**Hand-over after the visit to the state plant-protection service**

The service lends spraying machines to district crews, who treat terraces and wet fields that tractors can't reach. It will tender for a folding crop-spraying quadcopter with a 50 litre tank. We would build 400 a year.

**Work**
- Carry 50 kg of liquid. Empty, with its battery, the machine may weigh 38 kg.
- Hover for 7 minutes from a full tank, with a fifth of the charge left. Full thrust must be at least 1.4 times take-off weight.
- Spray 8 L/min. Drops must be adjustable within 0.1 to 0.3 mm, independently of the flow.
- Take a 70 mm filling spout.

**Handling**
- One person folds it without tools, to fit 1.2 x 1.2 m of truck bed under a 1.0 m cover.
- No single knock or pull may release an open arm.
- It lands on side slopes of 10 degrees. Only the landing gear may come within 100 mm of the ground.
- A broken blade is changed in the field with hand keys.
- It is hosed down daily, and meets pesticide, fertiliser and 45 °C.

**Battery, already owned by the service**
- 68.4 V, 30 Ah, 200 A steady, 13.3 kg.
- Case 122 x 224 mm in plan and 281 mm high, under a head 236 mm wide. Each 122 mm side has two upright grooves, 9 mm wide, 4 mm deep and 51 mm apart.
- The plug faces down from a nose on one 224 mm side. Crews change packs in gloves, without tools.

**Money and shop**
The lowest compliant bid wins. The ceiling is €11,000 without packs, so our factory cost must stay near €5,500. We are a light-metal and plastics shop. Our presses make sound plastic only up to about 6 mm thick, and we have no unscrewing moulds.

---

**What the full tank asks of each rotor**

The parts add up to an estimated 42.6 kg with the battery, so I size for 92.6 kg at take-off and not for the 88 kg that the brief implies. Each rotor then lifts 92.6 x 9.81 / 4 = 227 N. At the controller's limit of 2700 rpm I expect 360 N a rotor. That is the load case for arm, hinge and frame.

**Propellers as large as the minutes demand**

With 1234 mm propellers, loaded hover takes about 175 A. Four fifths of 30 Ah lasts 0.8 x 30 / 175 x 60 = 8.2 minutes. Hover power rises as the diameter falls, so 1000 mm propellers would take about 216 A. That gives 6.7 minutes and overloads the 200 A pack. The motors stand 1341 mm apart fore and aft, which leaves 107 mm between neighbouring tips.

Each propeller is driven directly. At 227 N it needs about 11.6 N m, and the bought stator is rated at 11.5 N m, so nothing is in hand with a full tank. The load falls as the tank empties. At 2700 rpm it needs 18.5 N m against a peak of 22 N m. A gearbox would allow a smaller motor, but adds four oil-filled units to a machine that is hosed down.

Two sealed 6002 bearings carry the shaft, and the lower one takes the thrust. In hover its equivalent load is about 1.6 x 227 = 363 N, so (5600 / 363)³ = 3,700 million turns, or some 29,000 hours from thrust alone.

**Blades that our presses can make**

Hand-laid carbon blades would be lighter, but eight per machine don't fit the cost. I mould them in glass-filled nylon. The root is 14 mm thick, far beyond our 6 mm. A 4.5 mm core is therefore shot first round a steel eye, and a skin over it, which leaves 4.75 mm on each face of the lug.

At 2700 rpm a blade of about 235 g, centred 245 mm out, pulls 0.235 x 0.245 x 283² = 4.6 kN. Across the eye the nylon has (38 - 16) x 14 = 308 mm², so 15 MPa on average; bending, the peak beside the eye and fatigue in hot, wet nylon are still to be worked out. A plate over the hub holds the upper end of both pivot bolts. Two bolts and two plate screws release the blades.

**Arms that fold past each other**

The arms are 720 mm long from hinge to rotor, and the hinges stand about 610 mm apart along the body. Arms folded flat would collide. Folded down they would hit the ground, as they sit only 462 mm up. So the hinge pins lean: 26 degrees in front, which lifts the front arms over the rear ones, and 10 degrees the other way behind. Each arm swings 114 degrees to a stop.

The tube is carbon fibre, 50 mm outside and 47 mm inside. Where it leaves the hinge the moment is 360 x 0.643 = 231 N m, and the section modulus of 2690 mm³ gives 86 MPa. The same tube in aluminium would weigh 470 g instead of 270 g, and mass is already the hardest target.

**A lock that needs two fingers' worth of intent**

A hook on the side away from the pin draws the joint's faces together and passes 3 degrees over centre, so the arm's pull shuts it. A sprung catch at the lever's tip must be pressed before the lever lifts. An eccentric catch pin takes up 0.6 mm each way, and is set for about 3.5 kN of closing force.

At full thrust the joint carries 360 x 0.72 = 259 N m. About the upper edge of the faces, 29 mm up, that is 8.9 kN, shared almost equally by hook and pin. The hook's 6 mm dowel sees 4.5 kN in double shear, or 80 MPa.

**One corner for four places**

Rails and cross members are 30 x 60 x 1.5 mm aluminium box, sawn and drilled in a jig. The two arms at one end bend their cross member with 360 x (0.855 - 0.170) = 247 N m. That is 60 MPa in the full section and about 68 MPa at the screw holes.

Welding thin box would soften it and pull it out of true. Instead, slices of one extrusion push into the tubes and are screwed through both walls. Front and rear corners differ only in their hinge holes, and each serves left and right. One die thus makes all 1,600 corners a year. Hinge halves and motor mounts are also slices of extrusions, machined afterwards.

**Tank and battery inside the frame**

The tank's shoulders rest on the rails, so its weight doesn't hang on screws. Four screws in loose dimples only keep it down, which tolerates the scatter of a rotational moulding. Blow moulding would be quicker per tank, but 400 a year can't repay its tool. The necks are turned and spin-welded on. The caps are moulded on plain cores, and their threads cut afterwards.

The battery slides down between two nylon guides whose ribs enter its grooves. Its head rests on the guides, and a spring latch locks it. The socket floats in rubber, so its pins don't carry 13.3 kg.

**Drops set by speed, not pressure**

Pressure nozzles tie drop size to flow. A spinning disc under each rotor separates them. Two bought 5 L/min pumps feed four heads. At 2 L/min a head, throwing the liquid off a 76 mm disc at 5900 rpm takes 0.033 x 618 x 0.038² = 0.03 N m, the small motor's rating. A solenoid valve above each drop rod stops drips.

**Leads and hoses through the joints**

Power leads, loom and hose run inside rails, corners, hinges and arm tubes, with rubber liners in the openings of corners and tubes. Four turns of slack lie coiled in each tube for the fold. Every arm has a 120 A plug for its 87 A peak. The power board is potted with its leads soldered in. Controllers, radars, avionics, pumps and valves are bought as cased units.

**Building and servicing it**

The frame comes first, then skids, guides, straps, decks and electronics. Each arm is built outward from its hinge. The tank is lowered in with its pumps attached, and covers and battery follow. The drip valve is reached behind the tube's end cap.

**Check against the brief**

- Payload and tank: 50 kg is the load used throughout. The tank holds an estimated 50.1 L, but only to the brim. Moulding scatter can use up that 0.1 L, and there is no room for slop, so the volume isn't shown and the tank must grow; flight at this load is to be tested.
- Empty mass, 38 kg: missed. The estimate is 42.6 kg, 12% over. I must ask the service whether it accepts that, since hover time still holds by calculation, and thrust if the pack can feed it; if not, 4.6 kg has to come out. By their volumes, frame, skids, hinges and mounts weigh only some 8 kg, and the motors have nothing in hand, so tank, covers and leads must get lighter too; whether 38 kg can be reached is still to be worked out. The model below has none of these cuts.
- Hover: 8.2 minutes by calculation. Thrust: 4 x 360 / 908 = 1.59 times weight, but at some 355 A from a pack given as 200 A steady; I must ask the service for its peak, and shed mass if that is too low. Both to be tested. The motors, just over their rating at full tank even without 45 °C, need a stronger stator or less load, then a heat test.
- Spray: the pumps are rated for 10 L/min together; whether 8 L/min remain after losses in hoses and valves must be worked out. I expect drops of 0.15 to 0.24 mm at 10 L/min, but the finest need more than the disc motor's rated torque. That misses the 0.1 to 0.3 mm asked for: the heads need a stronger, longer motor, with drivers and a 24 V supply to match, at some cost in mass, and a disc and speeds worked out for both ends. The drop rods must give up the motors' extra length. The model below lacks all this, and isn't released without it. To be tested.
- Filling: met; the strainer's mouth is 83 mm wide.
- Folded size: met, at an estimated 975 x 1060 x 895 mm. The rear blades set the width; drop rods 90 mm longer would make it 1135 mm. Tool-free folding by one person: to be tested.
- Arm release: met, with two separate actions. By the sum above, the hook's share in loaded hover is 2.8 kN. With a preload of 2 kN the joint would gape in every flight, and could break, so the catch pins are set for 3.5 kN. The levers, which would shut with 60 N at 2 kN, then need about 60 x 3.5 / 2 = 105 N. At full thrust the hook's share is 4.5 kN. Even in loaded hover the faces press 227 x 0.72 / (2 x 3.5) = 23 mm above their middle, close to the upper edge. Beyond about (29² + 20²) / (4 x 29) = 11 mm a ring-shaped face gapes, so the lower edge opens in every loaded flight. More closing force or taller faces must be worked out before release; then stiffness, wear and fatigue need a test. Folded arms have no latch: the front ones lean on their stops, and friction holds the rear ones. A bump on the truck could swing one into someone, so a buckled strap, screwed to each rail, goes round both folded arms and holds them to the frame. Its screw sits only some 0.26 m from the front propeller's circle, so in flight a loose strap, 0.8 m long, could get into the blades. A hook-and-loop band sewn to the strap must hold it rolled up, and the crew must check it before each take-off. The model below lacks this band, and isn't released without it.
- Slope: met. The skids stand 505 mm apart. Even with the centre of mass at arm height, tipping starts at atan(252 / 462) = 29 degrees.
- Ground clearance: met as drawn, by 5 mm at worst. With the arms open, the drain cock is lowest, at 115 mm. When folded, the rear pins' lean lowers those arms. With discs 312 mm below the arm's axis, their spray heads would hang only about 28 mm up. The discs therefore sit 222 mm below it, which lifts these heads to 28 + 90 x cos 17° = 114 mm. In mid-swing they pass at about 105 mm; if hinge play and sag can take 5 mm, the rods must be shorter. The spray pattern so near the rotors needs a test.
- Blade change: met, with hexagon keys. Threadlocker would have to be fresh each time, and a crew that forgets it can lose a blade in flight. The blade bolts and plate screws therefore have nylon locking patches, and two new bolts and two new screws come with each spare blade. Blade strength rests on sums and needs a spin test.
- Battery fit: met for the case; 225 mm between the guides takes its 224 mm, and 8.5 mm ribs enter its 9 mm grooves. The plug's place isn't given, so the socket must be checked on a pack. Gloved change: to be tested.
- Washing, chemicals and 45 °C: to be tested.
- Cost: not costed; the parts must be priced before we tender. The shared corner die, moulded blades, rotationally moulded tank and untooled sheet decks serve it.

design.py (build123d, millimetres) builds the pieces and their assembly, and ends with product, the parts list, where each made piece names the folder of its shop programs. Its other words: bodies: what moves as one, the first standing still; joins: how the copies of a body hold; joints: a tree, each at 0 in the pose drawn; stops: copies that meet at the end of a range; springs: their two ends; cables: drawn only; order: each copy with the way it comes from, and how far; show: about six seconds of the product at work; carries: the load of its use; yearly: how many are made in a year; spec: the ratings, loads, sizes and flows of such a product; drives: what moves each axis; tools: tool points with their payload; balances: it walks, flies, swims or balances. Part 1 of 4:

FILE: design.py
"""Folding 50 litre crop-spraying quadcopter: nose toward -x, battery toward +x."""

import functools
import math
from collections import namedtuple

from build123d import *


# ---------------------------------------------------------------- layout
MOTOR_X, MOTOR_Y, ARM_Z = 670.5, 855.5, 462
ARM_SPLAY = 30.5  # from the y axis
ARM_L = 720  # from the hinge's split to the rotor axis
FRONT_ROLL, REAR_ROLL = 26, -10  # hinge pins lean, so that front arms fold over rear ones
FOLD, LATCH_LIFT, CATCH_PRESS, BLADE_FOLD = 114, 22, 22, 96
PROP_D = 1234
# end, side, hand of the propeller, direction of its first blade
ARMS = [(-1, -1, 1, -41), (1, -1, -1, 46), (-1, 1, -1, 46), (1, 1, 1, -43)]  # neighbours are of opposite hand, as flight needs
CLEAR = {2.5: 2.9, 3: 3.4, 4: 4.5, 5: 5.5, 6: 6.6, 8: 9}
PITCH = {2.5: 0.45, 3: 0.5, 4: 0.7, 5: 0.8, 6: 1, 8: 1.25}

# ---------------------------------------------------------------- frame
BOX_W, BOX_H, BOX_T = 30, 60, 1.5
RAIL_L, RAIL_Y = 516, 170
CROSS_L, CROSS_X = 256, 300
FRAME_TOP, FRAME_BOTTOM = ARM_Z + BOX_H / 2, ARM_Z - BOX_H / 2
RAIL_SCREWS_X, SCREW_ROW = (218, 234, 250), 13
INNER_SCREWS_X, CROSS_SCREWS_Y, WIDE_ROW = (215, 227, 239), (68, 94, 120), 21
RAIL_SPARE_X, RAIL_SPARE_Z, RAIL_ACCESS_X, TANK_SCREWS_X = (-128, -97, 104, 134), 21, (-141, 147), (-24, 24)
GUIDE_SCREWS_X, GUIDE_SCREWS_Z = (172, 200), 14
RIVET_HOLE, RIVET_NUTS = {4: 6, 5: 7}, {4: (0.5, 4.7, -5.5, -10), 5: (0.6, 5.6, -6.4, -11.9)}  # head's height, neck's bore, thread's ends
RIVET_HEAD = RIVET_NUTS[4][0]
TANK_SPACER = (7.8, CLEAR[5], 18.5)  # outside, bore, length
TANK_SEAT = RIVET_NUTS[5][3] - TANK_SPACER[2]  # the screw's head stands just clear of the rail
HOSE_PORT_X, HOSE_PORT_Z, HOSE_PORT_D = 138, 9.5, 14
CORNER_H, TONGUE_PLAY, TONGUE_LEAD = 56.7, 0.3, 1.5
RAIL_TONGUE_X, CROSS_TONGUE_Y = 208, 58
CORNER_WALL, TONGUE_WALL, TAPPED_WALL, HINGE_WALL = 6, 3, 6, 11
CORNER_FACE_W, WAY_D, WAY_DEPTH, LINER_L = 30, 24, 42, 6
SIDE_WAY_Y, SIDE_WAY_H, SIDE_WAY_R, SIDE_WAY_X = 165.5, 40, 8.5, 262
SOCKET_AT, SOCKET_BOLT = (294, 167), (-15, 13)
SOCKET_D, SOCKET_FLANGE_D, SOCKET_L, SOCKET_SEAT, SOCKET_PIN = 32, 58, 66, 28, 55
SOCKET_CONE, SOCKET_PLAY = (12, 42), 0.3
SKID_D, SKID_T, SKID_R = 26, 1.5, 66
SKID_LEAN, SKID_SPLAY, SKID_RISE, SKID_HUMP = 11.5, 10, 43, 122
STOW_W, STOW_T, STOW_ROLL = 25, 2, (11, 57, 20)  # strap's width, its steel end's thickness; the roll: from, to, thickness

# ---------------------------------------------------------------- arm hinge (x outward, y toward the pin)
ROOT_L, ROOT_W, ROOT_H, ROOT_R, ROOT_BORE = 34, 58, 60, 9, 26
ROOT_BOLT_R, ROOT_FLANGE = 21.5, 10
PIN_Y, PIN_D, EAR_R, EAR_GAP, EAR_FLAT = 40.5, 8, 11, 40, 30.5
BUSH_D, BUSH_L, BUSH_FLANGE_D, BUSH_FLANGE_T = 12, 12, 16, 2
EAR_PLAY, EAR_BORE, HINGE_WASHER_H, MOUTH = 0.7, 12.1, 1.8, 1.5
KNUCKLE_H = EAR_GAP - 2 * BUSH_FLANGE_T
NOSE_ARM, NOSE_R = 13, 4
LATCH_Y, LATCH_X, CATCH_X, LATCH_PIN_D, LATCH_BOSS_R, CATCH_BOSS_R = -37, -16, 14, 6, 7, 10
CATCH_D, CATCH_THROW, CATCH_JOURNALS, CATCH_FLATS, CATCH_THREAD_L = 10, 0.6, (12, 6), (10, 5), 9
OVER_CENTRE, HOOK_DEPTH = 3, 6.5
LATCH_EARS, LATCH_GAP, LEVER_T, DOWEL_HOLE = 24, 10.6, 10, 5.98
LEVER_BACK = [(-16, -44), (8, -52), (32, -52), (70, -43.5), (98, -43.5), (103, -38)]
LEVER_FACE = [(114, -33.5), (76, -33.5), (62, -36), (40, -38)]
LEVER_TAIL, LEVER_EYE, EYE_PIN_D = 15, (94, -38.5), 4
TRIGGER_T, TRIGGER_Y, TRIGGER_BACK = 5, -46.5, [(126, -46.5), (129, -50), (126, -51.5), (102, -51.5), (88, -48.5), (76, -46.5)]
TOE_Y, TOE_X, LEVER_SLOT = (-28.2, -25.6), (86.5, 90.5), (80.7, 101.4, 5.4)
KEEPER_X, KEEPER_W, KEEPER_T, KEEPER_EYE, KEEPER_SCREWS_X = (43, 96), 13, 2.5, (81, 91, 6.5), (48, 59)
TRIGGER_SPRING_X, TRIGGER_SEATS, TRIGGER_SPRING = 105.5, (-47.5, -35.5), (5, 0.6, 7, 15)  # the spring: outside, wire, coils, free length
SPRING_X, SPRING_SEAT, SPRING_D, SPRING_WIRE, SPRING_COILS, SPRING_FREE = -26, -17, 6, 0.8, 9, 22.5
SLEEVE_L, SLEEVE_D, SLEEVE_COLLAR, SLEEVE_COLLAR_D, SLEEVE_STOP, SLEEVE_WAY = 77, 58, 12, 56, 8, 40
SLEEVE_LUG_X, SLEEVE_LUG_Y, SLEEVE_LUG_H, SLEEVE_RIB = 28, 38, 16, 14
SLEEVE_SCREWS_X, SLEEVE_SCREWS_Y, KEY_X = (37, 48, 59), 33.5, 19
SLIT, SLIT_SAW_D, SLIT_FROM = 1.5, 40, (44, 43.5)

# ---------------------------------------------------------------- arm (x outward from the rotor axis, z up from the tube's)
TUBE_D, TUBE_BORE, TUBE_END, TUBE_SEAT, KEY_HOLE = 50, 47, 50, 50.05, 5.1
TUBE_FROM = SLEEVE_STOP - ARM_L
LEAD_HOLE_X, DROP_HOLE_D, PHASE_HOLE_X, MOUNT_KEY_X, WEEP_X = -122, 12, -37, -54, -98
SPLITTER_X, SPLITTER_AT, SPLITTER_D = (-188, -166), (10, 9), 10
MOUNT_FROM, MOUNT_D, MOUNT_TOP, MOUNT_PLATE, MOUNT_W, MOUNT_WEB = -74, 55, 32, 5, 78, 32
MOUNT_LUG_W, MOUNT_LUG_Z, MOUNT_SLIT, MOUNT_SCREW_Z = 16, -39, 2, -34
MOUNT_SCREWS_X, BRACKET_BOLT_X = (-62, -38, 40), 14
ESC_X, ESC_W, ESC_Z = (-198, -60), 48, (26, 66)
ESC_FOOT, ESC_LUG_Y, STRAP_X, STRAP_W, STRAP_T, STRAP_EAR_Z, STRAP_EAR_Y = (-67, 30), 36, -152, 24, 2, 17, 43
CAP_L, CAP_SPIGOT, CAP_WALL, CAP_SCREWS, LAMP_D = 9, 12, 2.5, (12, 27.5), 26

# ---------------------------------------------------------------- rotor drive
BASE_D, BASE_T, BASE_BOLTS = 92, 7, (22, 32.5)
BEARING_BORE, BEARING_D, BEARING_W, BEARINGS_Z = 15, 32, 9, (42, 65)  # 6002
PRELOAD_SPRING = (31.5, 27, 1.5)  # outside, bore, fitted height
STATOR_BORE, STATOR_D, STATOR_Z, SLOTS, POLES = 40, 99, (45, 68), 36, 42
MOTOR_D, YOKE_BORE, YOKE_Z = 110, 106, (43, 73)
YOKE_GRIP, YOKE_PINS, YOKE_PIN_D, YOKE_PIN_L = 0.09, 3, 2, 4
BELL_UNDER, BELL_TOP, BELL_FLAT_D, BELL_SPIGOT, BELL_BORE = 78, 87, 56, 4.8, 102
VENTS, VENT_H, VENT_CUTTER, VENT_DEPTH = 20, 4, 16, 5.2
SHAFT_HEAD_D, SHAFT_HEAD_T = 21, 3
HUB_T, HUB_W, HUB_D, HUB_BOLTS = 9, 38, 52, (9, 18)
PIVOT_X, PIVOT_D, WASHER_D, WASHER_T, BLADE_ROOT_T, PLATE_T = 42, 12, 24, 1.5, 14, 2.5
POST_W, STOP_REACH, DISC_SPRING, DISC_SPRING_SET = 8, 12, (25, 12.2, 0.7, 1.6), 1.2  # the spring: outside, bore, thickness, free height
POST_X, POST_Y, _ = Vector(PIVOT_X, 0) + Vector(STOP_REACH, (HUB_W + POST_W) / 2).rotate(Axis.Z, BLADE_FOLD)
HUB_TOP = BELL_TOP + HUB_T
BLADE_Z = HUB_TOP + WASHER_T + BLADE_ROOT_T / 2
SPRING_Z = HUB_TOP + 2 * WASHER_T + BLADE_ROOT_T
PLATE_Z = SPRING_Z + DISC_SPRING_SET
BLADE_LUG_L, BLADE_BLEND, EYE_D, EYE_BORE = 18, (54, 16, 5), 16, PIVOT_D + 0.05  # the lug runs out to this span, width and thickness
# from the pivot: span, leading edge, trailing edge, pitch angle, thickness, camber
BLADE_ROWS = [(15, 18, -18, 0, 13, 0), (40, 20, -23, 9, 13, 0.5), (70, 24, -39, 17, 10.5, 2), (105, 26, -56, 20, 8.5, 3.5), (135, 26, -55, 19, 7.8, 4),
              (170, 25, -49, 17, 7.2, 4), (230, 24, -44, 15, 6.6, 3.5), (300, 22, -39, 13, 6, 3), (380, 20, -34, 11, 5.3, 2.5), (460, 18, -29, 10, 4.5, 2),
              (520, 16, -24, 9, 3.5, 1.5), (555, 11, -21, 8, 2.7, 1), (PROP_D / 2 - PIVOT_X, -2, -18, 8, 2, 0.5)]
BLADE_EDGE, BLADE_DROOP = 1, 0.7
BLADE_SKIN, CORE_T, CORE_EDGE, CORE_W, CORE_ROWS = 2, 4.5, 1, 29, 8
CORE_PIPS, PIP_D = [(4, 0.25), (4, 0.6), (6, 0.35)], 4  # row, share of the chord

# ---------------------------------------------------------------- drop rod and atomizer
BRACKET_L, BRACKET_TOP, BRACKET_W, BRACKET_T, BRACKET_Z = 44, -29, 44, 3, -47
FLANGE_D, FLANGE_T, FLANGE_BOLTS = 54, 10, (12, 17.5)
ROD_D, ROD_THIN_D, ROD_BORE, ROD_STEP, ROD_END, ROD_THREADS, ROD_THREAD_L = 19, 16, 10, -130, -150, (16, 14), 10
ROD_TOP = BRACKET_Z - FLANGE_T
CONE_D, CONE_FLANGE_Z, HEAD_TOP, HEAD_FLANGE, HEAD_SPIGOT, CONE_BORE, CONE_BOLT_R = 47, -167, -170, 5, 5, 30, 21
HEAD_D, HEAD_BORE, HEAD_FLOOR, HEAD_BOTTOM = 39, 35, -202, -206
SEAL_GROOVE_D, SEAL_GROOVE_W, SEAL_Z, SEAL_CORD = 32.6, 2, -172.5, 1.5
SPINNER_D, SPINNER_L, SPINNER_SCREW, WEEP_D = 20, 18, 7, 3
FEED_R, FEED_D, FEED_BORE, FEED_Z, BARB_D, BARB_L, FEED_COLLAR = 13.7, 4, 3, (-215, -190), 5, 4, (6, 1.5)
SHROUD_D, SHROUD_T, SHROUD_RIM, SHROUD_SLOTS = 88, 2, -216, 36
DISC_D, DISC_Z, DISC_T, DISC_HUB_Z, DISC_VANES = 76, -222, 2, -216, 24

# ---------------------------------------------------------------- tank
TANK_WALL, TANK_R, TANK_TOP, TANK_CREASE, TANK_BEVEL = 3.5, 9, 645, 600, 12
TANK_UPPER = [(-270, 104), (-164, 178), (99, 178), (145, 134)]
TANK_LOWER = [(-267, 102), (-206, 147), (110, 147), (140, 115)]
TANK_BROW = [(-30, TANK_TOP), (-226, 600), (-270, 562)]
TANK_ROOF = [(-170, 630), (20, TANK_TOP)]
SCOOP_X, SCOOP_Y, SCOOP_Z = 114, 70, 612
TANK_FLOOR, TANK_CHIN, TANK_TAIL, TAIL_SLOPE = 189, [(-267, 248), (-208, 189)], 0, 8
SUMP_X, SUMP_W, SUMP_Z = (-206, 0), 264, 161
GROOVES_X, GROOVE_W, GROOVE_Z, GROOVE_DEPTH = (-151, 30), 96, (262, 442), 5
GRIP_X, GRIP_TOP, GRIP_SLANT, GRIP_Y = (-113, 50), 528, 16, 158
FILL_AT, FILL_TILT, FILL_BLEND, FILL_NECK_D, FILL_NECK_H, FILL_BORE = (-62, -118, 619), 18, 50, 100, 43, 88
FILL_CAP_D, FILL_CAP_H, FILL_FLUTES = 134, 22, 16
VENT_AT, VENT_NECK_D, VENT_NECK_H, VENT_BORE = (-60, 84, TANK_TOP + 1), 56, 20, 46
VENT_CAP_D, VENT_CAP_H, VENT_FLUTES = 64, 20, 14
NECK_PITCH, NECK_THREAD_L, CAP_T, CAP_RELIEF, GASKET_T, GASKET_SET = 3, 12, 3, 6, 2, 1.6
SCREEN_SEAT_D, SCREEN_RIM = 91, 3
PAD_L, PAD_W, PAD_PLAY, DIMPLE_D, DIMPLE_DEPTH = 106, 40, 2, 12, 12
CHANNEL_Y, CHANNEL_W, CHANNEL_DEPTH, CROSSING_W, CHANNEL_LANES = 66, 60, 10, 40, (13.5, 22)
CLIP_L, CLIP_W, CLIP_T, CLIPS_AT = 54, 12, 2, [(CHANNEL_Y, 270, 0), (CHANNEL_Y, 380, 0), (-40, ARM_Z, 35)]  # y, z, turn
BOSS_D, BOSS_H, BOSS_SHANK, INSERT_HOLE, INSERT_L = 18, 8, 12, 5, 6
PORT_D, PORT_H, PORT_THREAD, PORTS, VALVE_D = 34, 12, 20, [(-135, 0), (-85, 0), (-110, 50)], 9  # probe, outlet, drain
TRAY_X, TRAY_Y, TRAY_T, TRAY_BOLTS = (0, 134), (-24, 120), 2, [(x, y) for x in (11, 123) for y in (-14, 108)]
PUMPS_X, PUMP_Y, PUMP_BOLTS, METER_AT = (38, 96), 66, (22, 24), (67, 10)

# ---------------------------------------------------------------- battery bay
BATTERY_X, BATTERY_W, BATTERY_Z = (153, 275), 224, (224, 505)
BATTERY_TOP, BATTERY_HEAD_W, BATTERY_RIBS_X, GROOVE_SIZE, FOOT_LEAD = 534, 236, (187, 238), (9, 4), 4
HEAD_NOTCH_Z, HEAD_NOTCH_DEPTH = (513, 521), 4.5
PLUG_X, PLUG_W, PLUG_Z, PLUG_PINS = (290, 334), 88, 505, (308, 24)
GUIDE_X, GUIDE_Z, GUIDE_TOP, GUIDE_T = (153, 247), 404, 503, 2.5
GUIDE_FLARE, RIB_W, RIB_H, RIB_WALL, RIB_POINT = (3, 9), 8.5, 3, 2, 16
LOCK_X, LOCK_BODY, LOCK_FOOT, LOCK_SCREWS, LOCK_THROW = 213, (8, 38), 3, (16, 14), 6
BOLT_W, BOLT_Z, BOLT_TIP = 10, (10.2, 17), 2
PLUG_EARS, EAR_T, BUFFER_D, BUFFER_FLANGE = (302, 52), 5, 9, (13, 2)

# ---------------------------------------------------------------- covers and decks
COVER_T, COVER_R, COVER_HEM, COVER_SILL, COVER_NOTCH, DRAFT = 2.5, 4, 440, 497, 320, 1.5
NOSE_PLAN = [(-406, 60), (-400, 158), (-368, 187), (-241, 187)]
NOSE_BACK = [(-275, 112), (-252, 132), (-241, 165)]
NOSE_TOP, NOSE_TOP_Y, NOSE_BROW = 549, 161, [(-379, 549), (-401, 532)]
HUMP_PLAN, HUMP_TOP, HUMP_TOP_Y, HUMP_FOOT_Y = [(-418, 62), (-399, 88), (-274, 88)], 573, 44, 80
GPS_AT, GPS_D, GPS_FOOT_D, GPS_TOP, GPS_DIMPLE = (-296, 158), 30, 43, 559, (4, 0.8)
TAIL_PLAN = [(247, 187), (356, 187), (388, 150), (401, 40)]
TAIL_TOP, TAIL_TOP_Y, TAIL_BROW = 533, 166, [(374, 533), (398, 508)]
TAIL_TRAY, TAIL_TRAY_Z, TAIL_TRAY_SLOPE = [(230, 108), (362, 62)], 519, 62
TAIL_BAY = [(200, 125), (280, 125), (282, 97), (318, 62), (340, 48)]
TAIL_BOSSES = [(x, y) for x in (324, 368) for y in (-130, 130)]
DECK_T, DECK_FROM, DECK_W = 2, 284, 236
NOSE_DECK_TO, TAIL_DECK_TO, RADAR_X, RADAR_TAB = 392, 376, 378, (90, 56)
DECK_TOP = FRAME_TOP + DECK_T
DECK_BOLT, DECK_POST = (296, 110), (369, 101)
NOSE_SCREWS = [(-x, s * y) for x, y in (DECK_POST, DECK_BOLT) for s in (-1, 1)]
BOARD_AT, BOARD_SIZE, BOARD_T, BOARD_BOLTS, BOARD_LIFT = (348, 0), (54, 120), 3, (22, 55), 10
TUB_SIZE, TUB_Z, TUB_T, TUB_BOSS_D, RESIN_TOP = (59.5, 125.5), (3, 18), 2, 7, 17
BATTERY_PADS = [[(-3, s * y) for y in (9, 23)] for s in (-1, 1)]  # plus, minus
ARM_LEADS_X, BATTERY_HOLE, ARM_HOLE = (6, -10), 5.4, 4.2  # front, rear; both leads of a battery's pole share one slot
ARM_PADS = [[(x, s * y) for y in (39, 52)] for s in (-1, 1) for x in ARM_LEADS_X]  # each arm's plus and minus
FEED_PADS, PUMP_PADS = [(22, -43), (22, -32)], [(22, 42), (22, 27)]  # feeds: spray supply, avionics
CAN_PADS = [(22, -21), (22, -10), (22, 1), (22, 12)]  # nose, battery, radar, flow meter
FUSE_X, DIODE_AT, TERMINATOR_AT = 13.3, (-18, 0), (24.2, 46)
BATTERY_D, POWER_D, LOOM_D, PHASE_D, LEAD_D, THIN_D, HOSE_D, DROP_D, FEED_HOSE_D = 8, 6.5, 5, 4, 3, 2, 8, 6, 12  # leads and hoses
ARM_PLUG_Y, ARM_PLUG_W, ARM_PLUG_Z, ARM_PLUG_POLES = (78, 120), 13, (464, 487), (481, 470)
CLAMP_X, CLAMP_Y, CLAMP_T, CLAMP_SCREWS_X = (328.5, 363.5), 88, 8, (334, 358)
SOCKET_DEPTH, UNDER_SCREWS, UNDER_X, AERIAL_AT = 4, 30, 348, (-330, 108)

X, Y, Z = Vector(1, 0, 0), Vector(0, 1, 0), Vector(0, 0, 1)
UP = (Align.CENTER, Align.CENTER, Align.MIN)
DOWN = (Align.CENTER, Align.CENTER, Align.MAX)
BOTH = (-1, 1)
# kind: "plain", "ream" or "tap"; a tapped hole is drawn at its major diameter, and its pilot runs on by "past"
Bore = namedtuple("Bore", "at along d depth kind past", defaults=("plain", 0))


def sin(a):
    return math.sin(math.radians(a))


def cos(a):
    return math.cos(math.radians(a))


def tan(a):
    return math.tan(math.radians(a))


def four(x, y):
    return [(i * x, j * y) for i in BOTH for j in BOTH]


def facing(at, way):
    """A place whose z points along way."""
    return Plane(origin=at, z_dir=way).location


def outline(points, plane=Plane.XY, radius=0):
    turn = sum(a[0] * b[1] - b[0] * a[1] for a, b in zip(points, points[1:] + points[:1]))
    with BuildSketch(plane) as sketch:
        Polygon(*(points if turn > 0 else points[::-1]), align=None)
        if radius:
            fillet(sketch.vertices(), radius)
    return sketch.sketch


def mirrored(half):
    """A plan that is symmetric about x, from its +y half."""
    return half + [(x, -y) for x, y in reversed(half)]


def inset(points, by):
    """A polygon with each side moved inward."""
    turn = math.copysign(1, sum(a[0] * b[1] - b[0] * a[1] for a, b in zip(points, points[1:] + points[:1])))
    corners = [Vector(*p) for p in points]
    normals = [Z.cross(b - a).normalized() * turn for a, b in zip(corners, corners[1:] + corners[:1])]
    moved = [p + (m + n) * (by / (1 + m.dot(n))) for p, m, n in zip(corners, normals[-1:] + normals, normals)]
    return [(p.X, p.Y) for p in moved]


def spin(profile, mode=Mode.ADD):
    """Revolves (radius, z) points about z."""
    revolve(outline(profile, Plane.XZ).faces(), Axis.Z, mode=mode)


def rod(at, along, d, length, mode=Mode.ADD):
    with Locations(facing(at, along)):
        Cylinder(d / 2, length, align=UP, mode=mode)


def slab(xs, ys, zs, radius=0, mode=Mode.ADD):
    """A block between limits, its upright edges rounded."""
    plan = outline([(xs[0], ys[0]), (xs[1], ys[0]), (xs[1], ys[1]), (xs[0], ys[1])], Plane.XY.offset(zs[0]), radius)
    extrude(plan, amount=zs[1] - zs[0], mode=mode)


def span(width):
    return -width / 2, width / 2


def drill(bores):
    for b in bores:
        rod(b.at, b.along, b.d, b.depth, Mode.SUBTRACT)
        if b.past:
            rod(b.at, b.along, b.d - PITCH[b.d], b.depth + b.past, Mode.SUBTRACT)


def countersink(at, way, d, edge):
    with Locations(facing(at, way)):
        Cone(d / 2, d / 2 + edge, edge, align=DOWN, mode=Mode.SUBTRACT)


def bevel(a, b, across, wall=0):
    """Cuts away what lies above the line from a to b, each (across, z); with wall, that much lower."""
    p, q = (across * u + Z * z for u, z in (a, b))
    normal = (q - p).cross(Z.cross(across)).normalized()
    normal = normal if normal.Z > 0 else -normal
    split(bisect_by=Plane(origin=p - normal * wall, z_dir=normal), keep=Keep.BOTTOM)


def hull(*circles):
    """The taut outline round circles (x, y, r), given anticlockwise."""
    touches = []
    for (ax, ay, ar), (bx, by, br) in zip(circles, circles[1:] + circles[:1]):
        way = math.atan2(by - ay, bx - ax) - math.acos((ar - br) / math.hypot(bx - ax, by - ay))
        touches += [(x + r * math.cos(way), y + r * math.sin(way)) for x, y, r in ((ax, ay, ar), (bx, by, br))]
    with BuildSketch() as sketch:
        Polygon(*dict.fromkeys(touches), align=None)
        for x, y, r in circles:
            if r:
                with Locations((x, y)):
                    Circle(r)
    return sketch.sketch


# ---------------------------------------------------------------- places
def arm_place(end, side):
    return Plane((end * MOTOR_X, side * MOTOR_Y, ARM_Z), x_dir=(end * sin(ARM_SPLAY), side * cos(ARM_SPLAY), 0), z_dir=Z).location


def hinge_roll(end, side):
    """Turn of the hinge about the tube; its pin lies on the rail's side."""
    roll = FRONT_ROLL if end < 0 else REAR_ROLL
    return roll if end * side > 0 else 180 - roll


def corner_place(end, side):
    return Plane((0, 0, ARM_Z), x_dir=X * end, z_dir=Z * end * side).location


OUTWARD = Vector(sin(ARM_SPLAY), cos(ARM_SPLAY))
ACROSS = Z.cross(OUTWARD)
CORNER_FACE = Vector(MOTOR_X, MOTOR_Y) - OUTWARD * (ARM_L + ROOT_L)
LEG = Vector(sin(SKID_SPLAY), cos(SKID_SPLAY) * sin(SKID_LEAN), -cos(SKID_SPLAY) * cos(SKID_LEAN))
LEG_OUT = Vector(LEG.X, LEG.Y).normalized()
LEG_TILT = math.degrees(math.acos(-LEG.Z))
CORNER_BOTTOM = ARM_Z - CORNER_H / 2
SOCKET_PORTS = [Vector(*SOCKET_AT) + LEG_OUT * SOCKET_BOLT[0] + Z.cross(LEG_OUT) * s * SOCKET_BOLT[1] for s in BOTH]
SKID_TOP = Vector(*SOCKET_AT, CORNER_BOTTOM) + LEG * SOCKET_SEAT
FILL = Pos(FILL_AT) * Rot(FILL_TILT, 0, 0)
VENT = Pos(VENT_AT)
UNDERSIDE = Pos(TANK_TAIL, 0, TANK_FLOOR) * Rot(0, -TAIL_SLOPE, 0)
TRAY = UNDERSIDE * Pos(0, 0, -BOSS_H - TRAY_T)


# ---------------------------------------------------------------- frame
def rail_holes():
    """The outer face is +y."""
    outer = [(s * x, r * SCREW_ROW, CLEAR[4]) for s in BOTH for x in RAIL_SCREWS_X for r in BOTH]
    outer += [(x, r * RAIL_SPARE_Z, RIVET_HOLE[4]) for x in RAIL_SPARE_X for r in BOTH] + [(x, 0, 7.5) for x in RAIL_ACCESS_X] + [(x, 0, TANK_SPACER[0] + 0.2) for x in TANK_SCREWS_X]
    inner = [(s * x, r * WIDE_ROW, CLEAR[5]) for s in BOTH for x in INNER_SCREWS_X for r in BOTH]
    inner += [(x, 0, RIVET_HOLE[5]) for x in TANK_SCREWS_X] + [(HOSE_PORT_X, r * HOSE_PORT_Z, HOSE_PORT_D) for r in BOTH]
    inner += [(x, r * GUIDE_SCREWS_Z, RIVET_HOLE[4]) for x in GUIDE_SCREWS_X for r in BOTH]
    return [Bore((x, s * BOX_W / 2, z), Y * -s, d, BOX_T) for s, row in ((1, outer), (-1, inner)) for x, z, d in row]


def make_side_rail():
    with BuildPart() as part:
        with BuildSketch(Plane.YZ):
            Rectangle(BOX_W, BOX_H)
            Rectangle(BOX_W - 2 * BOX_T, BOX_H - 2 * BOX_T, mode=Mode.SUBTRACT)
        extrude(amount=RAIL_L / 2, both=True)
        drill(rail_holes())
    return part.part


def make_tank_spacer():
    """Goes through the rail's outer wall onto the rivet nut, so that the tank's screw comes tight without denting the rail."""
    return sleeve(*TANK_SPACER, 0.3)


def make_stow_strap():
    """Drawn rolled up, with its steel end on z = 0. It goes round both folded arms of a side, and back to its buckle. The band that must hold the roll shut in flight is still missing."""
    x0, x1, thick = STOW_ROLL
    with BuildPart() as part:
        slab((-8, (x0 + x1) / 2), span(STOW_W - 5), (0, STOW_T), 5)
        with BuildSketch(Plane.XZ):
            with Locations(((x0 + x1) / 2, thick / 2)):
                SlotOverall(x1 - x0, thick)
        extrude(amount=STOW_W / 2, both=True)
        drill([Bore((0, 0, STOW_T), -Z, CLEAR[4], STOW_T)])
    return part.part


def cross_holes():
    """The outer face is +x. The rear member's top holes carry the battery's socket."""
    holes = [Bore((f * BOX_W / 2, s * y, r * WIDE_ROW), X * -f, CLEAR[5], BOX_T) for f in BOTH for s in BOTH for y in CROSS_SCREWS_Y for r in BOTH]
    holes += [Bore((PLUG_EARS[0] - CROSS_X, s * PLUG_EARS[1], BOX_H / 2), -Z, RIVET_HOLE[4], BOX_T) for s in BOTH]
    return holes + [Bore((DECK_BOLT[0] - CROSS_X, s * DECK_BOLT[1], BOX_H / 2), -Z, CLEAR[4], BOX_H) for s in BOTH]


def make_cross_member():
    with BuildPart() as part:
        with BuildSketch(Plane.XZ):
            Rectangle(BOX_W, BOX_H)
            Rectangle(BOX_W - 2 * BOX_T, BOX_H - 2 * BOX_T, mode=Mode.SUBTRACT)
        extrude(amount=CROSS_L / 2, both=True)
        drill(cross_holes())
    return part.part


def corner_section():
    """The extruded plan of a corner: a hollow tongue for the rail, one for the cross member, the hinge's face on a closed cell, and a solid core in line with the rail."""
    rail_end, rail_in, rail_out = RAIL_L / 2, RAIL_Y - BOX_W / 2, RAIL_Y + BOX_W / 2
    cross_end, cross_in, cross_out = CROSS_L / 2, CROSS_X - BOX_W / 2, CROSS_X + BOX_W / 2
    y0, y1 = rail_in + BOX_T + TONGUE_PLAY, rail_out - BOX_T
    x0, x1 = cross_in + BOX_T + TONGUE_PLAY, cross_out - BOX_T

    def on_face(x, behind=0):
        p = CORNER_FACE - OUTWARD * behind
        return x, p.Y - (x - p.X) * tan(ARM_SPLAY)

    tip, cell = CORNER_FACE + ACROSS * CORNER_FACE_W, on_face(rail_end + CORNER_WALL, HINGE_WALL)
    nose, core, wall, lead = RAIL_TONGUE_X - TONGUE_WALL - 2, SIDE_WAY_Y - WAY_D / 2 - 3, TAPPED_WALL, TONGUE_LEAD
    with BuildSketch() as plan:
        add(outline([(nose, y0 + 2 * lead), (RAIL_TONGUE_X + 5, y0), (rail_end, y0), (rail_end, rail_in), (cross_in, cross_end), (x0, cross_end), (x0, CROSS_TONGUE_Y + 4),
                     (x0 + lead, CROSS_TONGUE_Y), (x1 - lead, CROSS_TONGUE_Y), (x1, CROSS_TONGUE_Y + 4), (x1, cross_end), (cross_out, cross_end), on_face(cross_out), (tip.X, tip.Y),
                     (rail_end, tip.Y - (tip.X - rail_end) / tan(ARM_SPLAY)), (rail_end, y1), (RAIL_TONGUE_X + 5, y1), (nose, y1 - 2 * lead)]))
        for void in ([(nose + TONGUE_WALL, y0 + wall), (SIDE_WAY_X + 3, y0 + wall), (SIDE_WAY_X + 3, y1 - wall), (nose + TONGUE_WALL, y1 - wall)],
                     [(x0 + wall, CROSS_TONGUE_Y + TONGUE_WALL), (x1 - wall, CROSS_TONGUE_Y + TONGUE_WALL), (x1 - wall, core), (x0 + wall, core)],
                     [(cell[0], y1), (cell[0] + (cell[1] - y1) / tan(ARM_SPLAY), y1), cell]):
            add(outline(void, radius=2), mode=Mode.SUBTRACT)
        with Locations(*SOCKET_PORTS):  # screw ports for the skid socket
            Circle(6.5)
            Circle(CLEAR[6] / 2, mode=Mode.SUBTRACT)
    return plan.sketch


def side_way(grow=0):
    """The window for leads, across x, about its own middle."""
    with BuildSketch() as window:
        RectangleRounded(WAY_D + 2 * grow, SIDE_WAY_H + 2 * grow, SIDE_WAY_R + grow)
    return window.sketch


SIDE_WAY = Plane((CROSS_X + BOX_W / 2, SIDE_WAY_Y, 0), x_dir=Y, z_dir=X).location


def corner_holes(roll):
    """Screws go into both walls of each tongue. Two sets of hinge holes, so that the block serves left and right."""
    half = BOX_W / 2 - BOX_T
    holes = [Bore(CORNER_FACE, -OUTWARD, WAY_D, WAY_DEPTH)]
    holes += [Bore((x, RAIL_Y + half, r * SCREW_ROW), -Y, 4, TAPPED_WALL, "tap") for x in RAIL_SCREWS_X for r in BOTH]
    holes += [Bore((x, RAIL_Y - half + TONGUE_PLAY, r * WIDE_ROW), Y, 5, TAPPED_WALL, "tap") for x in INNER_SCREWS_X for r in BOTH]
    holes += [Bore((CROSS_X + x, y, r * WIDE_ROW), X * -f, 5, TAPPED_WALL, "tap") for f, x in ((1, half), (-1, TONGUE_PLAY - half)) for y in CROSS_SCREWS_Y for r in BOTH]
    angles = [45 + 90 * k + s * roll for k in range(4) for s in BOTH]
    return holes + [Bore(CORNER_FACE + (ACROSS * cos(a) + Z * sin(a)) * ROOT_BOLT_R, -OUTWARD, 6, HINGE_WALL + 2, "tap", 2) for a in angles]


def corner(roll):
    """The window leaves a top and a bottom flange of the core, which lead the arm's moment into rail and cross member."""
    with BuildPart() as part:
        extrude(corner_section(), amount=CORNER_H / 2, both=True)
        split(bisect_by=Plane.YZ.offset(RAIL_TONGUE_X))  # opens the tongue for the leads and the hose
        for s in BOTH:
            for end, back in ((X * RAIL_TONGUE_X, X), (Y * CROSS_TONGUE_Y, Y)):
                split(bisect_by=Plane(origin=end + Z * s * (CORNER_H / 2 - TONGUE_LEAD), z_dir=back - Z * s))
        extrude(SIDE_WAY * side_way(), amount=SIDE_WAY_X - CROSS_X - BOX_W / 2, mode=Mode.SUBTRACT)
        drill(corner_holes(roll))
    return part.part


def make_front_corner():
    return corner(FRONT_ROLL)


def make_rear_corner():
    return corner(REAR_ROLL)


SOCKET_FACE = Rot(0, LEG_TILT, 0)  # the slanted top of a socket, seen from its own axis
SOCKET_CROWN = SOCKET_FLANGE_D / 2 * tan(LEG_TILT) + 0.5


def socket_profile():
    r, big, bore = SOCKET_D / 2, SOCKET_FLANGE_D / 2, (SKID_D + SOCKET_PLAY) / 2
    return [(0, SOCKET_CROWN), (big, SOCKET_CROWN), (big, -SOCKET_CONE[0]), (r, -SOCKET_CONE[1]), (r, 1 - SOCKET_L), (r - 1, -SOCKET_L),
            (bore + 0.5, -SOCKET_L), (bore, 0.5 - SOCKET_L), (bore, -SOCKET_SEAT), (10, -SOCKET_SEAT), (10, -10), (0, -10)]


def socket_holes():
    top = Plane(SOCKET_FACE)
    holes = [Bore(top.from_local_coords((SOCKET_BOLT[0], s * SOCKET_BOLT[1], 0)), -top.z_dir, 6, 11, "tap", 2) for s in BOTH]
    return holes + [Bore((0, SOCKET_D / 2, -SOCKET_PIN), -Y, CLEAR[5], SOCKET_D)]


def make_skid_socket():
    with BuildPart() as part:
        spin(socket_profile())
        split(bisect_by=Plane(SOCKET_FACE), keep=Keep.BOTTOM)
        drill(socket_holes())
    return part.part


def socket_place(end, side):
    out = Vector(end * LEG_OUT.X, side * LEG_OUT.Y)
    return Plane((end * SOCKET_AT[0], side * SOCKET_AT[1], CORNER_BOTTOM), x_dir=out, z_dir=Z).location * SOCKET_FACE.inverse()


def skid_run():
    """Straights (leg, ramp, hump) and bends (foot, shoulder) of a skid, whose feet touch the floor."""
    drop = (SKID_TOP.Z - SKID_D / 2) / cos(SKID_LEAN)
    leg = (drop - SKID_R * (1 + sin(SKID_SPLAY))) / cos(SKID_SPLAY)
    foot_x = SKID_TOP.X + leg * sin(SKID_SPLAY) - SKID_R * cos(SKID_SPLAY)
    ramp = (foot_x - SKID_HUMP - 2 * SKID_R * sin(SKID_RISE)) / cos(SKID_RISE)
    return (leg, ramp, 2 * SKID_HUMP), (90 + SKID_SPLAY + SKID_RISE, SKID_RISE)


def skid_holes():
    """Cross holes at the sockets' bolts. The skid lies in its own XZ plane, with its ends on z = 0."""
    holes = []
    for end in BOTH:
        cross = Plane(skid_place(1).inverse() * socket_place(end, 1))
        holes.append(Bore(cross.from_local_coords((0, SKID_D / 2, -SOCKET_PIN)), -cross.y_dir, CLEAR[5], SKID_D))
    return holes


def skid_place(side):
    return Rot(0, 0, 90 - 90 * side) * Pos(0, SKID_TOP.Y, SKID_TOP.Z) * Rot(SKID_LEAN, 0, 0)


def make_skid():
    (leg, ramp, hump), (foot, shoulder) = skid_run()
    with BuildPart() as part:
        with BuildLine(Plane.XZ) as path:
            run = PolarLine((-SKID_TOP.X, 0), leg, angle=-90 - SKID_SPLAY)
            for turn, straight in ((foot, ramp), (-shoulder, hump), (-shoulder, ramp), (foot, leg)):
                bend = JernArc(run @ 1, run % 1, SKID_R, turn)
                run = Line(bend @ 1, bend @ 1 + bend % 1 * straight)
        with BuildSketch(Plane((-SKID_TOP.X, 0, 0), z_dir=(-sin(SKID_SPLAY), 0, -cos(SKID_SPLAY)))):
            Circle(SKID_D / 2)
            Circle(SKID_D / 2 - SKID_T, mode=Mode.SUBTRACT)
        sweep(path=path.line)
        drill(skid_holes())
    return part.part


# ---------------------------------------------------------------- arm hinge
CATCH_Y = LATCH_Y - CATCH_THROW  # of the catch pin's journals, with its eccentric at mid-travel


def root_section():
    """A bush slides in the thinner ear, so that the pin's nut presses the knuckle on the other: 5 N m of friction hold a folded arm."""
    reach = PIN_Y + EAR_R + 0.5
    with BuildSketch(Plane.YZ) as section:
        RectangleRounded(ROOT_W, ROOT_H, ROOT_R)
        for s, play in ((1, 0), (-1, EAR_PLAY)):
            with Locations((reach / 2, s * (EAR_GAP + ROOT_H) / 4)):
                Rectangle(reach, (ROOT_H - EAR_GAP) / 2 - 2 * play)
        with Locations((ROOT_W / 4, 0)):
            Rectangle(ROOT_W / 2, ROOT_H)
        latch_ribs(LATCH_BOSS_R - LATCH_Y)
        Circle(ROOT_BORE / 2, mode=Mode.SUBTRACT)
    return section.sketch


def latch_ribs(boss):
    reach = boss + 0.5
    with Locations(*[(-reach / 2, s * (LATCH_EARS + LATCH_GAP) / 4) for s in BOTH]):
        Rectangle(reach, (LATCH_EARS - LATCH_GAP) / 2)


def root_holes():
    bolts, ear = four(ROOT_BOLT_R * cos(45), ROOT_BOLT_R * sin(45)), (ROOT_H - EAR_GAP) / 2
    return {"bolts": [Bore((0, y, z), -X, CLEAR[6], ROOT_L) for y, z in bolts],
            "heads": [Bore((0, y, z), -X, 11, ROOT_L - ROOT_FLANGE) for y, z in bolts],
            "latch": [Bore((LATCH_X, LATCH_Y, LATCH_EARS / 2), -Z, DOWEL_HOLE, LATCH_EARS, "ream")],
            "ears": [Bore((0, PIN_Y, -ROOT_H / 2), Z, EAR_BORE, ear, "ream"), Bore((0, PIN_Y, EAR_GAP / 2), Z, PIN_D, ear, "ream")],
            "spring": [Bore((SPRING_X, -ROOT_W / 2, 0), Y, SPRING_D + 0.5, ROOT_W / 2 + SPRING_SEAT)]}


def root_plan():
    half = ROOT_W / 2
    with BuildSketch() as plan:
        with Locations((-ROOT_L / 2, 0)):
            Rectangle(ROOT_L, ROOT_W)
        add(hull((0, PIN_Y, EAR_R), (-ROOT_L, half, 0), (-EAR_R, half - 1, 0)))
        add(hull((LATCH_X, LATCH_Y, LATCH_BOSS_R), (0, -half, 0), (-ROOT_L, -half, 0)))
        with Locations((0, half)):
            Rectangle(EAR_R, EAR_R, align=(Align.MAX, Align.MIN))
        with Locations((0, EAR_FLAT)):
            Rectangle(2 * EAR_R, EAR_R, align=(Align.MIN, Align.MAX), mode=Mode.SUBTRACT)
    return plan.sketch


def make_hinge_root():
    with BuildPart() as part:
        extrude(root_section(), amount=ROOT_L, both=True)
        extrude(root_plan(), amount=ROOT_H, both=True, mode=Mode.INTERSECT)
        countersink((0, 0, 0), X, ROOT_BORE, MOUTH)
        for holes in root_holes().values():
            drill(holes)
    return part.part


def sleeve_section():
    reach = PIN_Y + NOSE_ARM + NOSE_R + 0.5
    with BuildSketch(Plane.YZ) as section:
        Circle(SLEEVE_D / 2)
        Rectangle(SLEEVE_RIB, ROOT_H)
        with Locations((reach / 2, 0)):
            Rectangle(reach, KNUCKLE_H)
        with Locations((-SLEEVE_D / 4, 0)):
            Rectangle(SLEEVE_D / 2, LATCH_EARS)
        latch_ribs(CATCH_BOSS_R - CATCH_Y)
        Circle(SLEEVE_WAY / 2, mode=Mode.SUBTRACT)
    return section.sketch


def sleeve_holes():
    lug = SLEEVE_LUG_H / 2
    return {"pins": [Bore((0, PIN_Y, KNUCKLE_H / 2), -Z, BUSH_D, KNUCKLE_H, "ream")],
            "catch": [Bore((CATCH_X, CATCH_Y, z), -Z, d, (LATCH_EARS - LATCH_GAP) / 2, "ream") for z, d in zip((LATCH_EARS / 2, -LATCH_GAP / 2), CATCH_JOURNALS)],
            "keeper": [Bore((x, -SLEEVE_D / 2, 0), Y, 4, (SLEEVE_D - TUBE_D) / 2 + 0.5, "tap") for x in KEEPER_SCREWS_X],
            "clear": [Bore((x, SLEEVE_SCREWS_Y, lug), -Z, CLEAR[4], lug) for x in SLEEVE_SCREWS_X],
            "tapped": [Bore((x, SLEEVE_SCREWS_Y, -lug), Z, 4, lug, "tap") for x in SLEEVE_SCREWS_X],
            "keys": [Bore((KEY_X, 0, s * ROOT_H / 2), Z * -s, 5, 6, "tap") for s in BOTH]}


def sleeve_plan(lug=False):
    half, collar = SLEEVE_D / 2, SLEEVE_L - SLEEVE_COLLAR
    nose = 180 + math.degrees(math.asin((PIN_Y - ROOT_W / 2 - NOSE_R) / NOSE_ARM)) - FOLD  # meets the root when folded
    with BuildSketch() as plan:
        with Locations((SLEEVE_L / 2, 0)):
            Rectangle(SLEEVE_L, SLEEVE_D)
        add(hull((0, PIN_Y, EAR_R), (EAR_R, half - 1, 0), (SLEEVE_LUG_X, half, 0), (NOSE_ARM * cos(nose), PIN_Y + NOSE_ARM * sin(nose), NOSE_R)))
        add(hull((CATCH_X, CATCH_Y, CATCH_BOSS_R), (2 * CATCH_X + 10, -half, 0), (0, -half, 0)))
        with Locations((0, half)):
            Rectangle(collar if lug else EAR_R, SLEEVE_LUG_Y - half, align=(Align.MIN, Align.MIN))
        with Locations((0, EAR_FLAT)):
            Rectangle(2 * EAR_R, EAR_R, align=(Align.MAX, Align.MAX), mode=Mode.SUBTRACT)
        fillet([v for v in plan.vertices() if min(abs(abs(v.Y) - half), abs(v.Y - SLEEVE_LUG_Y)) < 0.01 and EAR_R < v.X < collar - 1], 5.5)
    return plan.sketch


def make_hinge_sleeve():
    collar = SLEEVE_L - SLEEVE_COLLAR
    with BuildPart() as reach:
        extrude(sleeve_plan(), amount=ROOT_H, both=True)
        extrude(sleeve_plan(lug=True) - sleeve_plan(), amount=SLEEVE_LUG_H / 2, both=True)
    with BuildPart() as part:
        extrude(sleeve_section(), amount=SLEEVE_L, both=True)
        add(reach.part, mode=Mode.INTERSECT)
        slab((collar, SLEEVE_L), span(2 * SLEEVE_D), span(2 * ROOT_H), mode=Mode.SUBTRACT)
        rod((collar, 0, 0), X, SLEEVE_COLLAR_D, SLEEVE_COLLAR)
        rod((SLEEVE_STOP, 0, 0), X, TUBE_SEAT, SLEEVE_L, Mode.SUBTRACT)
        countersink((SLEEVE_L, 0, 0), X, TUBE_SEAT, 0.5)
        countersink((0, 0, 0), -X, SLEEVE_WAY, MOUTH)
        with BuildSketch():
            with Locations((SLIT_FROM[0] + SLEEVE_L / 2, SLIT_FROM[1])):
                SlotCenterToCenter(SLEEVE_L, SLIT_SAW_D)
        extrude(amount=SLIT / 2, both=True, mode=Mode.SUBTRACT)
        for holes in sleeve_holes().values():
            drill(holes)
    return part.part


LEVER_SEAT = LATCH_Y + (-ROOT_W / 2 - LATCH_Y - LEVER_TAIL * sin(LATCH_LIFT)) / cos(LATCH_LIFT)  # the tail meets the root when lifted
LEVER_TIP = LEVER_EYE[0] + ((LEVER_BACK[-1][1] - LEVER_EYE[1]) * cos(CATCH_PRESS) - TRIGGER_Y + LEVER_EYE[1]) / sin(CATCH_PRESS)  # the pressed trigger meets it


def make_latch_lever():
    """The hook's flank draws the catch pin 0.5 and passes dead centre, so that the arm's pull shuts it. The spring under its tail drops it onto the pin."""
    r, tail, (x0, x1, slot) = CATCH_D / 2, LATCH_X - LEVER_TAIL, LEVER_SLOT
    seat = Vector(CATCH_X + r * cos(OVER_CENTRE), LATCH_Y + r * sin(OVER_CENTRE))
    point_x, point_y, _ = seat + Vector(-sin(OVER_CENTRE), cos(OVER_CENTRE)) * HOOK_DEPTH
    with BuildPart() as part:
        with BuildSketch() as plan:
            add(outline([(tail, LEVER_SEAT), (tail, LATCH_Y - 4), *LEVER_BACK, (LEVER_TIP, LEVER_BACK[-1][1]), (LEVER_TIP, LEVER_FACE[0][1] - 2), *LEVER_FACE,
                         (point_x + 7, point_y), (point_x + 0.7, point_y), (point_x, point_y - 0.4), (seat.X, seat.Y), (CATCH_X - r, LATCH_Y), (CATCH_X - r - 2, LATCH_Y + r),
                         (LATCH_X + 9, LATCH_Y + r), (LATCH_X + 3, point_y), (LATCH_X - 2, point_y), (LATCH_X - 6.5, LEVER_SEAT)]))
            fillet([v for v in plan.vertices() if 30 < v.X < 72], 12)
            with Locations((CATCH_X, LATCH_Y)):
                Circle(r, mode=Mode.SUBTRACT)
        extrude(amount=LEVER_T / 2, both=True)
        with BuildSketch(Plane.XZ):
            with Locations(((x0 + x1) / 2, 0)):
                SlotOverall(x1 - x0, slot)
        extrude(amount=ROOT_W, mode=Mode.SUBTRACT)
        for holes in lever_holes().values():
            drill(holes)
    return part.part


def lever_holes():
    back = LEVER_BACK[-2][1]
    return {"pins": [Bore((LATCH_X, LATCH_Y, LEVER_T / 2), -Z, LATCH_PIN_D + 0.05, LEVER_T, "ream"), Bore((*LEVER_EYE, LEVER_T / 2), -Z, EYE_PIN_D - 0.02, LEVER_T, "ream")],
            "spring": [Bore((TRIGGER_SPRING_X, back, 0), Y, TRIGGER_SPRING[0] + 0.5, TRIGGER_SEATS[1] - back)]}


def catch_pin_profile():
    """From the thread's tip, before the eccentric and the flats are milled."""
    big, small = (d / 2 - 0.01 for d in CATCH_JOURNALS)
    tip, top = -LATCH_EARS / 2 - CATCH_THREAD_L, LATCH_EARS / 2 + CATCH_FLATS[1]
    return [(small - 0.6, tip), (small, tip + 0.6), (small, -LATCH_GAP / 2), (big, -LATCH_GAP / 2), (big, top - 0.5), (big - 0.5, top)]


def make_catch_pin():
    """An eccentric: turned by its flats, it takes up 0.6 each way, until the lever shuts with 105 N and presses the hinge's faces together with 3.5 kN. Its nut then locks it."""
    profile, (across, height) = catch_pin_profile(), CATCH_FLATS
    with BuildPart() as waste:
        rod((0, 0, -LATCH_GAP / 2), Z, 2 * CATCH_D, LATCH_GAP)
        rod((0, CATCH_THROW, -LATCH_GAP / 2), Z, CATCH_D, LATCH_GAP, Mode.SUBTRACT)
    with BuildPart() as part:
        spin([(0, profile[0][1]), *profile, (0, profile[-1][1])])
        add(waste.part, mode=Mode.SUBTRACT)
        with Locations(*[(s * across, 0, LATCH_EARS / 2) for s in BOTH]):
            Box(across, 2 * across, height, align=UP, mode=Mode.SUBTRACT)
    return part.part


def safety_catch_plan():
    """The heel lies on the lever's back. The toe hooks under the keeper behind the pivot, so that a pull on the lever sets it tighter."""
    (x, y), (top, under), (heel, front), back, notch = LEVER_EYE, TOE_Y, TOE_X, LEVER_BACK[-2][1], TRIGGER_SPRING[0] / 2 + 0.4
    seat = [(TRIGGER_SPRING_X + dx, level) for dx, level in ((-notch, TRIGGER_Y), (-notch, TRIGGER_SEATS[0]), (notch, TRIGGER_SEATS[0]), (notch, TRIGGER_Y))]
    return outline([*seat, *TRIGGER_BACK, (TRIGGER_BACK[-1][0], back), (heel, back), (heel, under), (front, under), (x, top + 0.8), (x, top), (front, top), (front, y + 5),
                    (x + 2.5, y + 4.5), (x + 4.5, y + 2), (x + 4.5, TRIGGER_Y)])


def safety_catch_hole():
    return Bore((*LEVER_EYE, TRIGGER_T), -Z, EYE_PIN_D + 0.1, TRIGGER_T)


def make_safety_catch():
    with BuildPart() as part:
        extrude(safety_catch_plan(), amount=TRIGGER_T)
        drill([safety_catch_hole()])
    return part.part


def keeper_plan():
    (x0, x1), (e0, e1, width) = KEEPER_X, KEEPER_EYE
    with BuildSketch() as plan:
        with Locations(((x0 + x1) / 2, 0)):
            RectangleRounded(x1 - x0, KEEPER_W, 3)
        with Locations(((e0 + e1) / 2, 0)):
            RectangleRounded(e1 - e0, width, 0.5, mode=Mode.SUBTRACT)
        with Locations(*[(x, 0) for x in KEEPER_SCREWS_X]):
            Circle(CLEAR[4] / 2, mode=Mode.SUBTRACT)
    return plan.sketch


def make_catch_keeper():
    return plate(keeper_plan(), KEEPER_T)


def make_catch_spring():
    d, wire, _, _ = TRIGGER_SPRING
    return sleeve(d, d - 2 * wire, TRIGGER_SEATS[1] - TRIGGER_SEATS[0])


SPRING_FITTED = SPRING_SEAT - LEVER_SEAT


def make_latch_spring():
    return sleeve(SPRING_D, SPRING_D - 2 * SPRING_WIRE, SPRING_FITTED)

# ---------------------------------------------------------------- arm
def make_arm_tube():
    """Roll-wrapped carbon tube. Its key holes set the hinge's lean: on top for a front arm, below for a rear one. One more sets the motor upright."""
    keys = [s * FRONT_ROLL for s in BOTH] + [180 + s * REAR_ROLL for s in BOTH]
    r = TUBE_D / 2
    with BuildPart() as part:
        rod((TUBE_FROM, 0, 0), X, TUBE_D, TUBE_END - TUBE_FROM)
        rod((TUBE_FROM, 0, 0), X, TUBE_BORE, TUBE_END - TUBE_FROM, Mode.SUBTRACT)
        drill([Bore((KEY_X - ARM_L, r * sin(a), r * cos(a)), (0, -sin(a), -cos(a)), KEY_HOLE, 5) for a in keys])
        drill([Bore((x, 0, r), -Z, d, 8) for x, d in ((LEAD_HOLE_X, WAY_D), (MOUNT_KEY_X, KEY_HOLE), (PHASE_HOLE_X, DROP_HOLE_D + 4))])
        drill([Bore((0, 0, -r), Z, DROP_HOLE_D + 4, 8), Bore((WEEP_X, 0, -r), Z, CLEAR[4], 5), Bore((0, r, 0), -Y, CLEAR[4], 5)])
    return part.part


def mount_section(bore=TUBE_SEAT):
    with BuildSketch(Plane.YZ) as section:
        Circle(MOUNT_D / 2)
        with Locations((0, MOUNT_TOP)):
            Rectangle(MOUNT_W, MOUNT_PLATE, align=(Align.CENTER, Align.MAX))
            Rectangle(MOUNT_WEB, MOUNT_TOP, align=(Align.CENTER, Align.MAX))
        with Locations((0, MOUNT_LUG_Z / 2)):
            Rectangle(MOUNT_LUG_W, -MOUNT_LUG_Z)
        Circle(bore / 2, mode=Mode.SUBTRACT)
    return section.sketch


def mount_holes():
    lug = MOUNT_LUG_W / 2
    top = [Bore((x, y, MOUNT_TOP), -Z, CLEAR[5], MOUNT_PLATE) for x, y in four(*BASE_BOLTS)]
    top += [Bore((ESC_FOOT[0], s * ESC_FOOT[1], MOUNT_TOP), -Z, 4, MOUNT_PLATE, "tap") for s in BOTH]
    top += [Bore((MOUNT_KEY_X, 0, MOUNT_TOP), -Z, 5, MOUNT_TOP - TUBE_D / 2 + 0.5, "tap"), Bore((PHASE_HOLE_X, 0, MOUNT_TOP), -Z, DROP_HOLE_D + 0.5, MOUNT_TOP - TUBE_D / 2 + 2)]
    lugs = [Bore((x, -lug, MOUNT_SCREW_Z), Y, CLEAR[4], lug - MOUNT_SLIT / 2) for x in MOUNT_SCREWS_X]
    lugs += [Bore((x, lug, MOUNT_SCREW_Z), -Y, 4, lug - MOUNT_SLIT / 2, "tap") for x in MOUNT_SCREWS_X]
    lugs += [Bore((s * BRACKET_BOLT_X, -lug, MOUNT_SCREW_Z), Y, CLEAR[4], 2 * lug) for s in BOTH]
    return {"top": top, "lugs": lugs + [Bore((0, 0, MOUNT_LUG_Z), Z, DROP_HOLE_D, 16), Bore((0, MOUNT_D / 2, 0), -Y, CLEAR[4], 4)],
            "cap": [Bore((TUBE_END, s * CAP_SCREWS[0], CAP_SCREWS[1]), -X, 3, 7, "tap", 2) for s in BOTH]}


def make_motor_mount():
    with BuildSketch(Plane.XY.offset(MOUNT_TOP)) as waste:
        Rectangle(-4 * MOUNT_FROM, 2 * MOUNT_W)
        Circle(BASE_D / 2, mode=Mode.SUBTRACT)
        Rectangle(-3 * MOUNT_FROM, MOUNT_WEB, mode=Mode.SUBTRACT)
        with Locations((ESC_FOOT[0], 0)):
            SlotCenterToCenter(2 * ESC_FOOT[1], 2 * (ESC_FOOT[0] - MOUNT_FROM), rotation=90, mode=Mode.SUBTRACT)
        fillet([v for v in waste.vertices() if abs(abs(v.Y) - MOUNT_WEB / 2) < 0.01 and ESC_FOOT[0] < v.X < TUBE_END], 4.5)
    with BuildPart() as part:
        extrude(mount_section().moved(Pos(MOUNT_FROM, 0, 0)), amount=TUBE_END - MOUNT_FROM)
        extrude(waste.sketch, amount=-MOUNT_PLATE - 1, mode=Mode.SUBTRACT)
        slab((MOUNT_FROM, TUBE_END), span(MOUNT_SLIT), (MOUNT_LUG_Z, 0), mode=Mode.SUBTRACT)
        countersink((MOUNT_FROM, 0, 0), -X, TUBE_SEAT, 0.8)
        for holes in mount_holes().values():
            drill(holes)
    return part.part


def make_motor_controller():
    """Potted, finned unit with a saddle for a 50 tube."""
    (x0, x1), (z0, z1), w = ESC_X, ESC_Z, ESC_W
    with BuildPart() as part:
        extrude(outline([(x0, z0 + 6), (x0 + 6, z0), (MOUNT_FROM - 1, z0), (MOUNT_FROM - 1, MOUNT_TOP), (x1, MOUNT_TOP), (x1, z1 - 14), (x1 - 26, z1 - 10),
                         (x1 - 36, z1), (x0 + 8, z1), (x0, z1 - 8)], Plane.XZ), amount=w / 2, both=True)
        chamfer(part.edges().filter_by(Axis.X).group_by(Axis.Z)[-1], 3)
        slab((STRAP_X - STRAP_W / 2, STRAP_X + STRAP_W / 2), span(2 * STRAP_EAR_Y), (STRAP_EAR_Z + 1, z0 + 2), 8)
        slab((ESC_FOOT[0] - 6, ESC_FOOT[0] + 6), span(2 * ESC_FOOT[1] + 12), (MOUNT_TOP, MOUNT_TOP + 5), 5)
        rod((x0, 0, 0), X, TUBE_D, x1 - x0, Mode.SUBTRACT)
        with Locations((x0 + 28, 0, z1)):
            with GridLocations(0, 6, 1, 7):
                Box(58, 3, 12, mode=Mode.SUBTRACT)
        with Locations((x0 + 60, 0, z1), (x1 - 38, 0, z1)):
            Box(2, w, 4, mode=Mode.SUBTRACT)
        with Locations(*[(x0 + 62, s * w / 2, z0 + 18) for s in BOTH]):
            Box(84, 3, 12, mode=Mode.SUBTRACT)
        drill([Bore((STRAP_X, s * ESC_LUG_Y, STRAP_EAR_Z + 1), Z, 4, 10) for s in BOTH])
        drill([Bore((ESC_FOOT[0], s * ESC_FOOT[1], MOUNT_TOP), Z, CLEAR[4], 5) for s in BOTH])
    return part.part


def make_controller_strap():
    r, t, top = TUBE_D / 2, STRAP_T, STRAP_EAR_Z
    with BuildPart() as part:
        with BuildSketch(Plane.YZ) as section:
            Circle(r + t)
            split(bisect_by=Plane.XZ, keep=Keep.TOP)
            Rectangle(2 * (r + t), top, align=(Align.CENTER, Align.MIN))
            with Locations((0, top - t / 2)):
                Rectangle(2 * STRAP_EAR_Y, t)
            Circle(r, mode=Mode.SUBTRACT)
            Rectangle(2 * r, top, align=(Align.CENTER, Align.MIN), mode=Mode.SUBTRACT)
            fillet([v for v in section.vertices() if abs(abs(v.X) - r) < 0.01 and v.Y > 1], 2 * t)
            fillet([v for v in section.vertices() if abs(abs(v.X) - r - t) < 0.01 and 1 < v.Y < top - 1], t)
        extrude(amount=STRAP_W / 2, both=True)
        drill([Bore((0, s * ESC_LUG_Y, top), -Z, CLEAR[4], t) for s in BOTH])
    return part.part
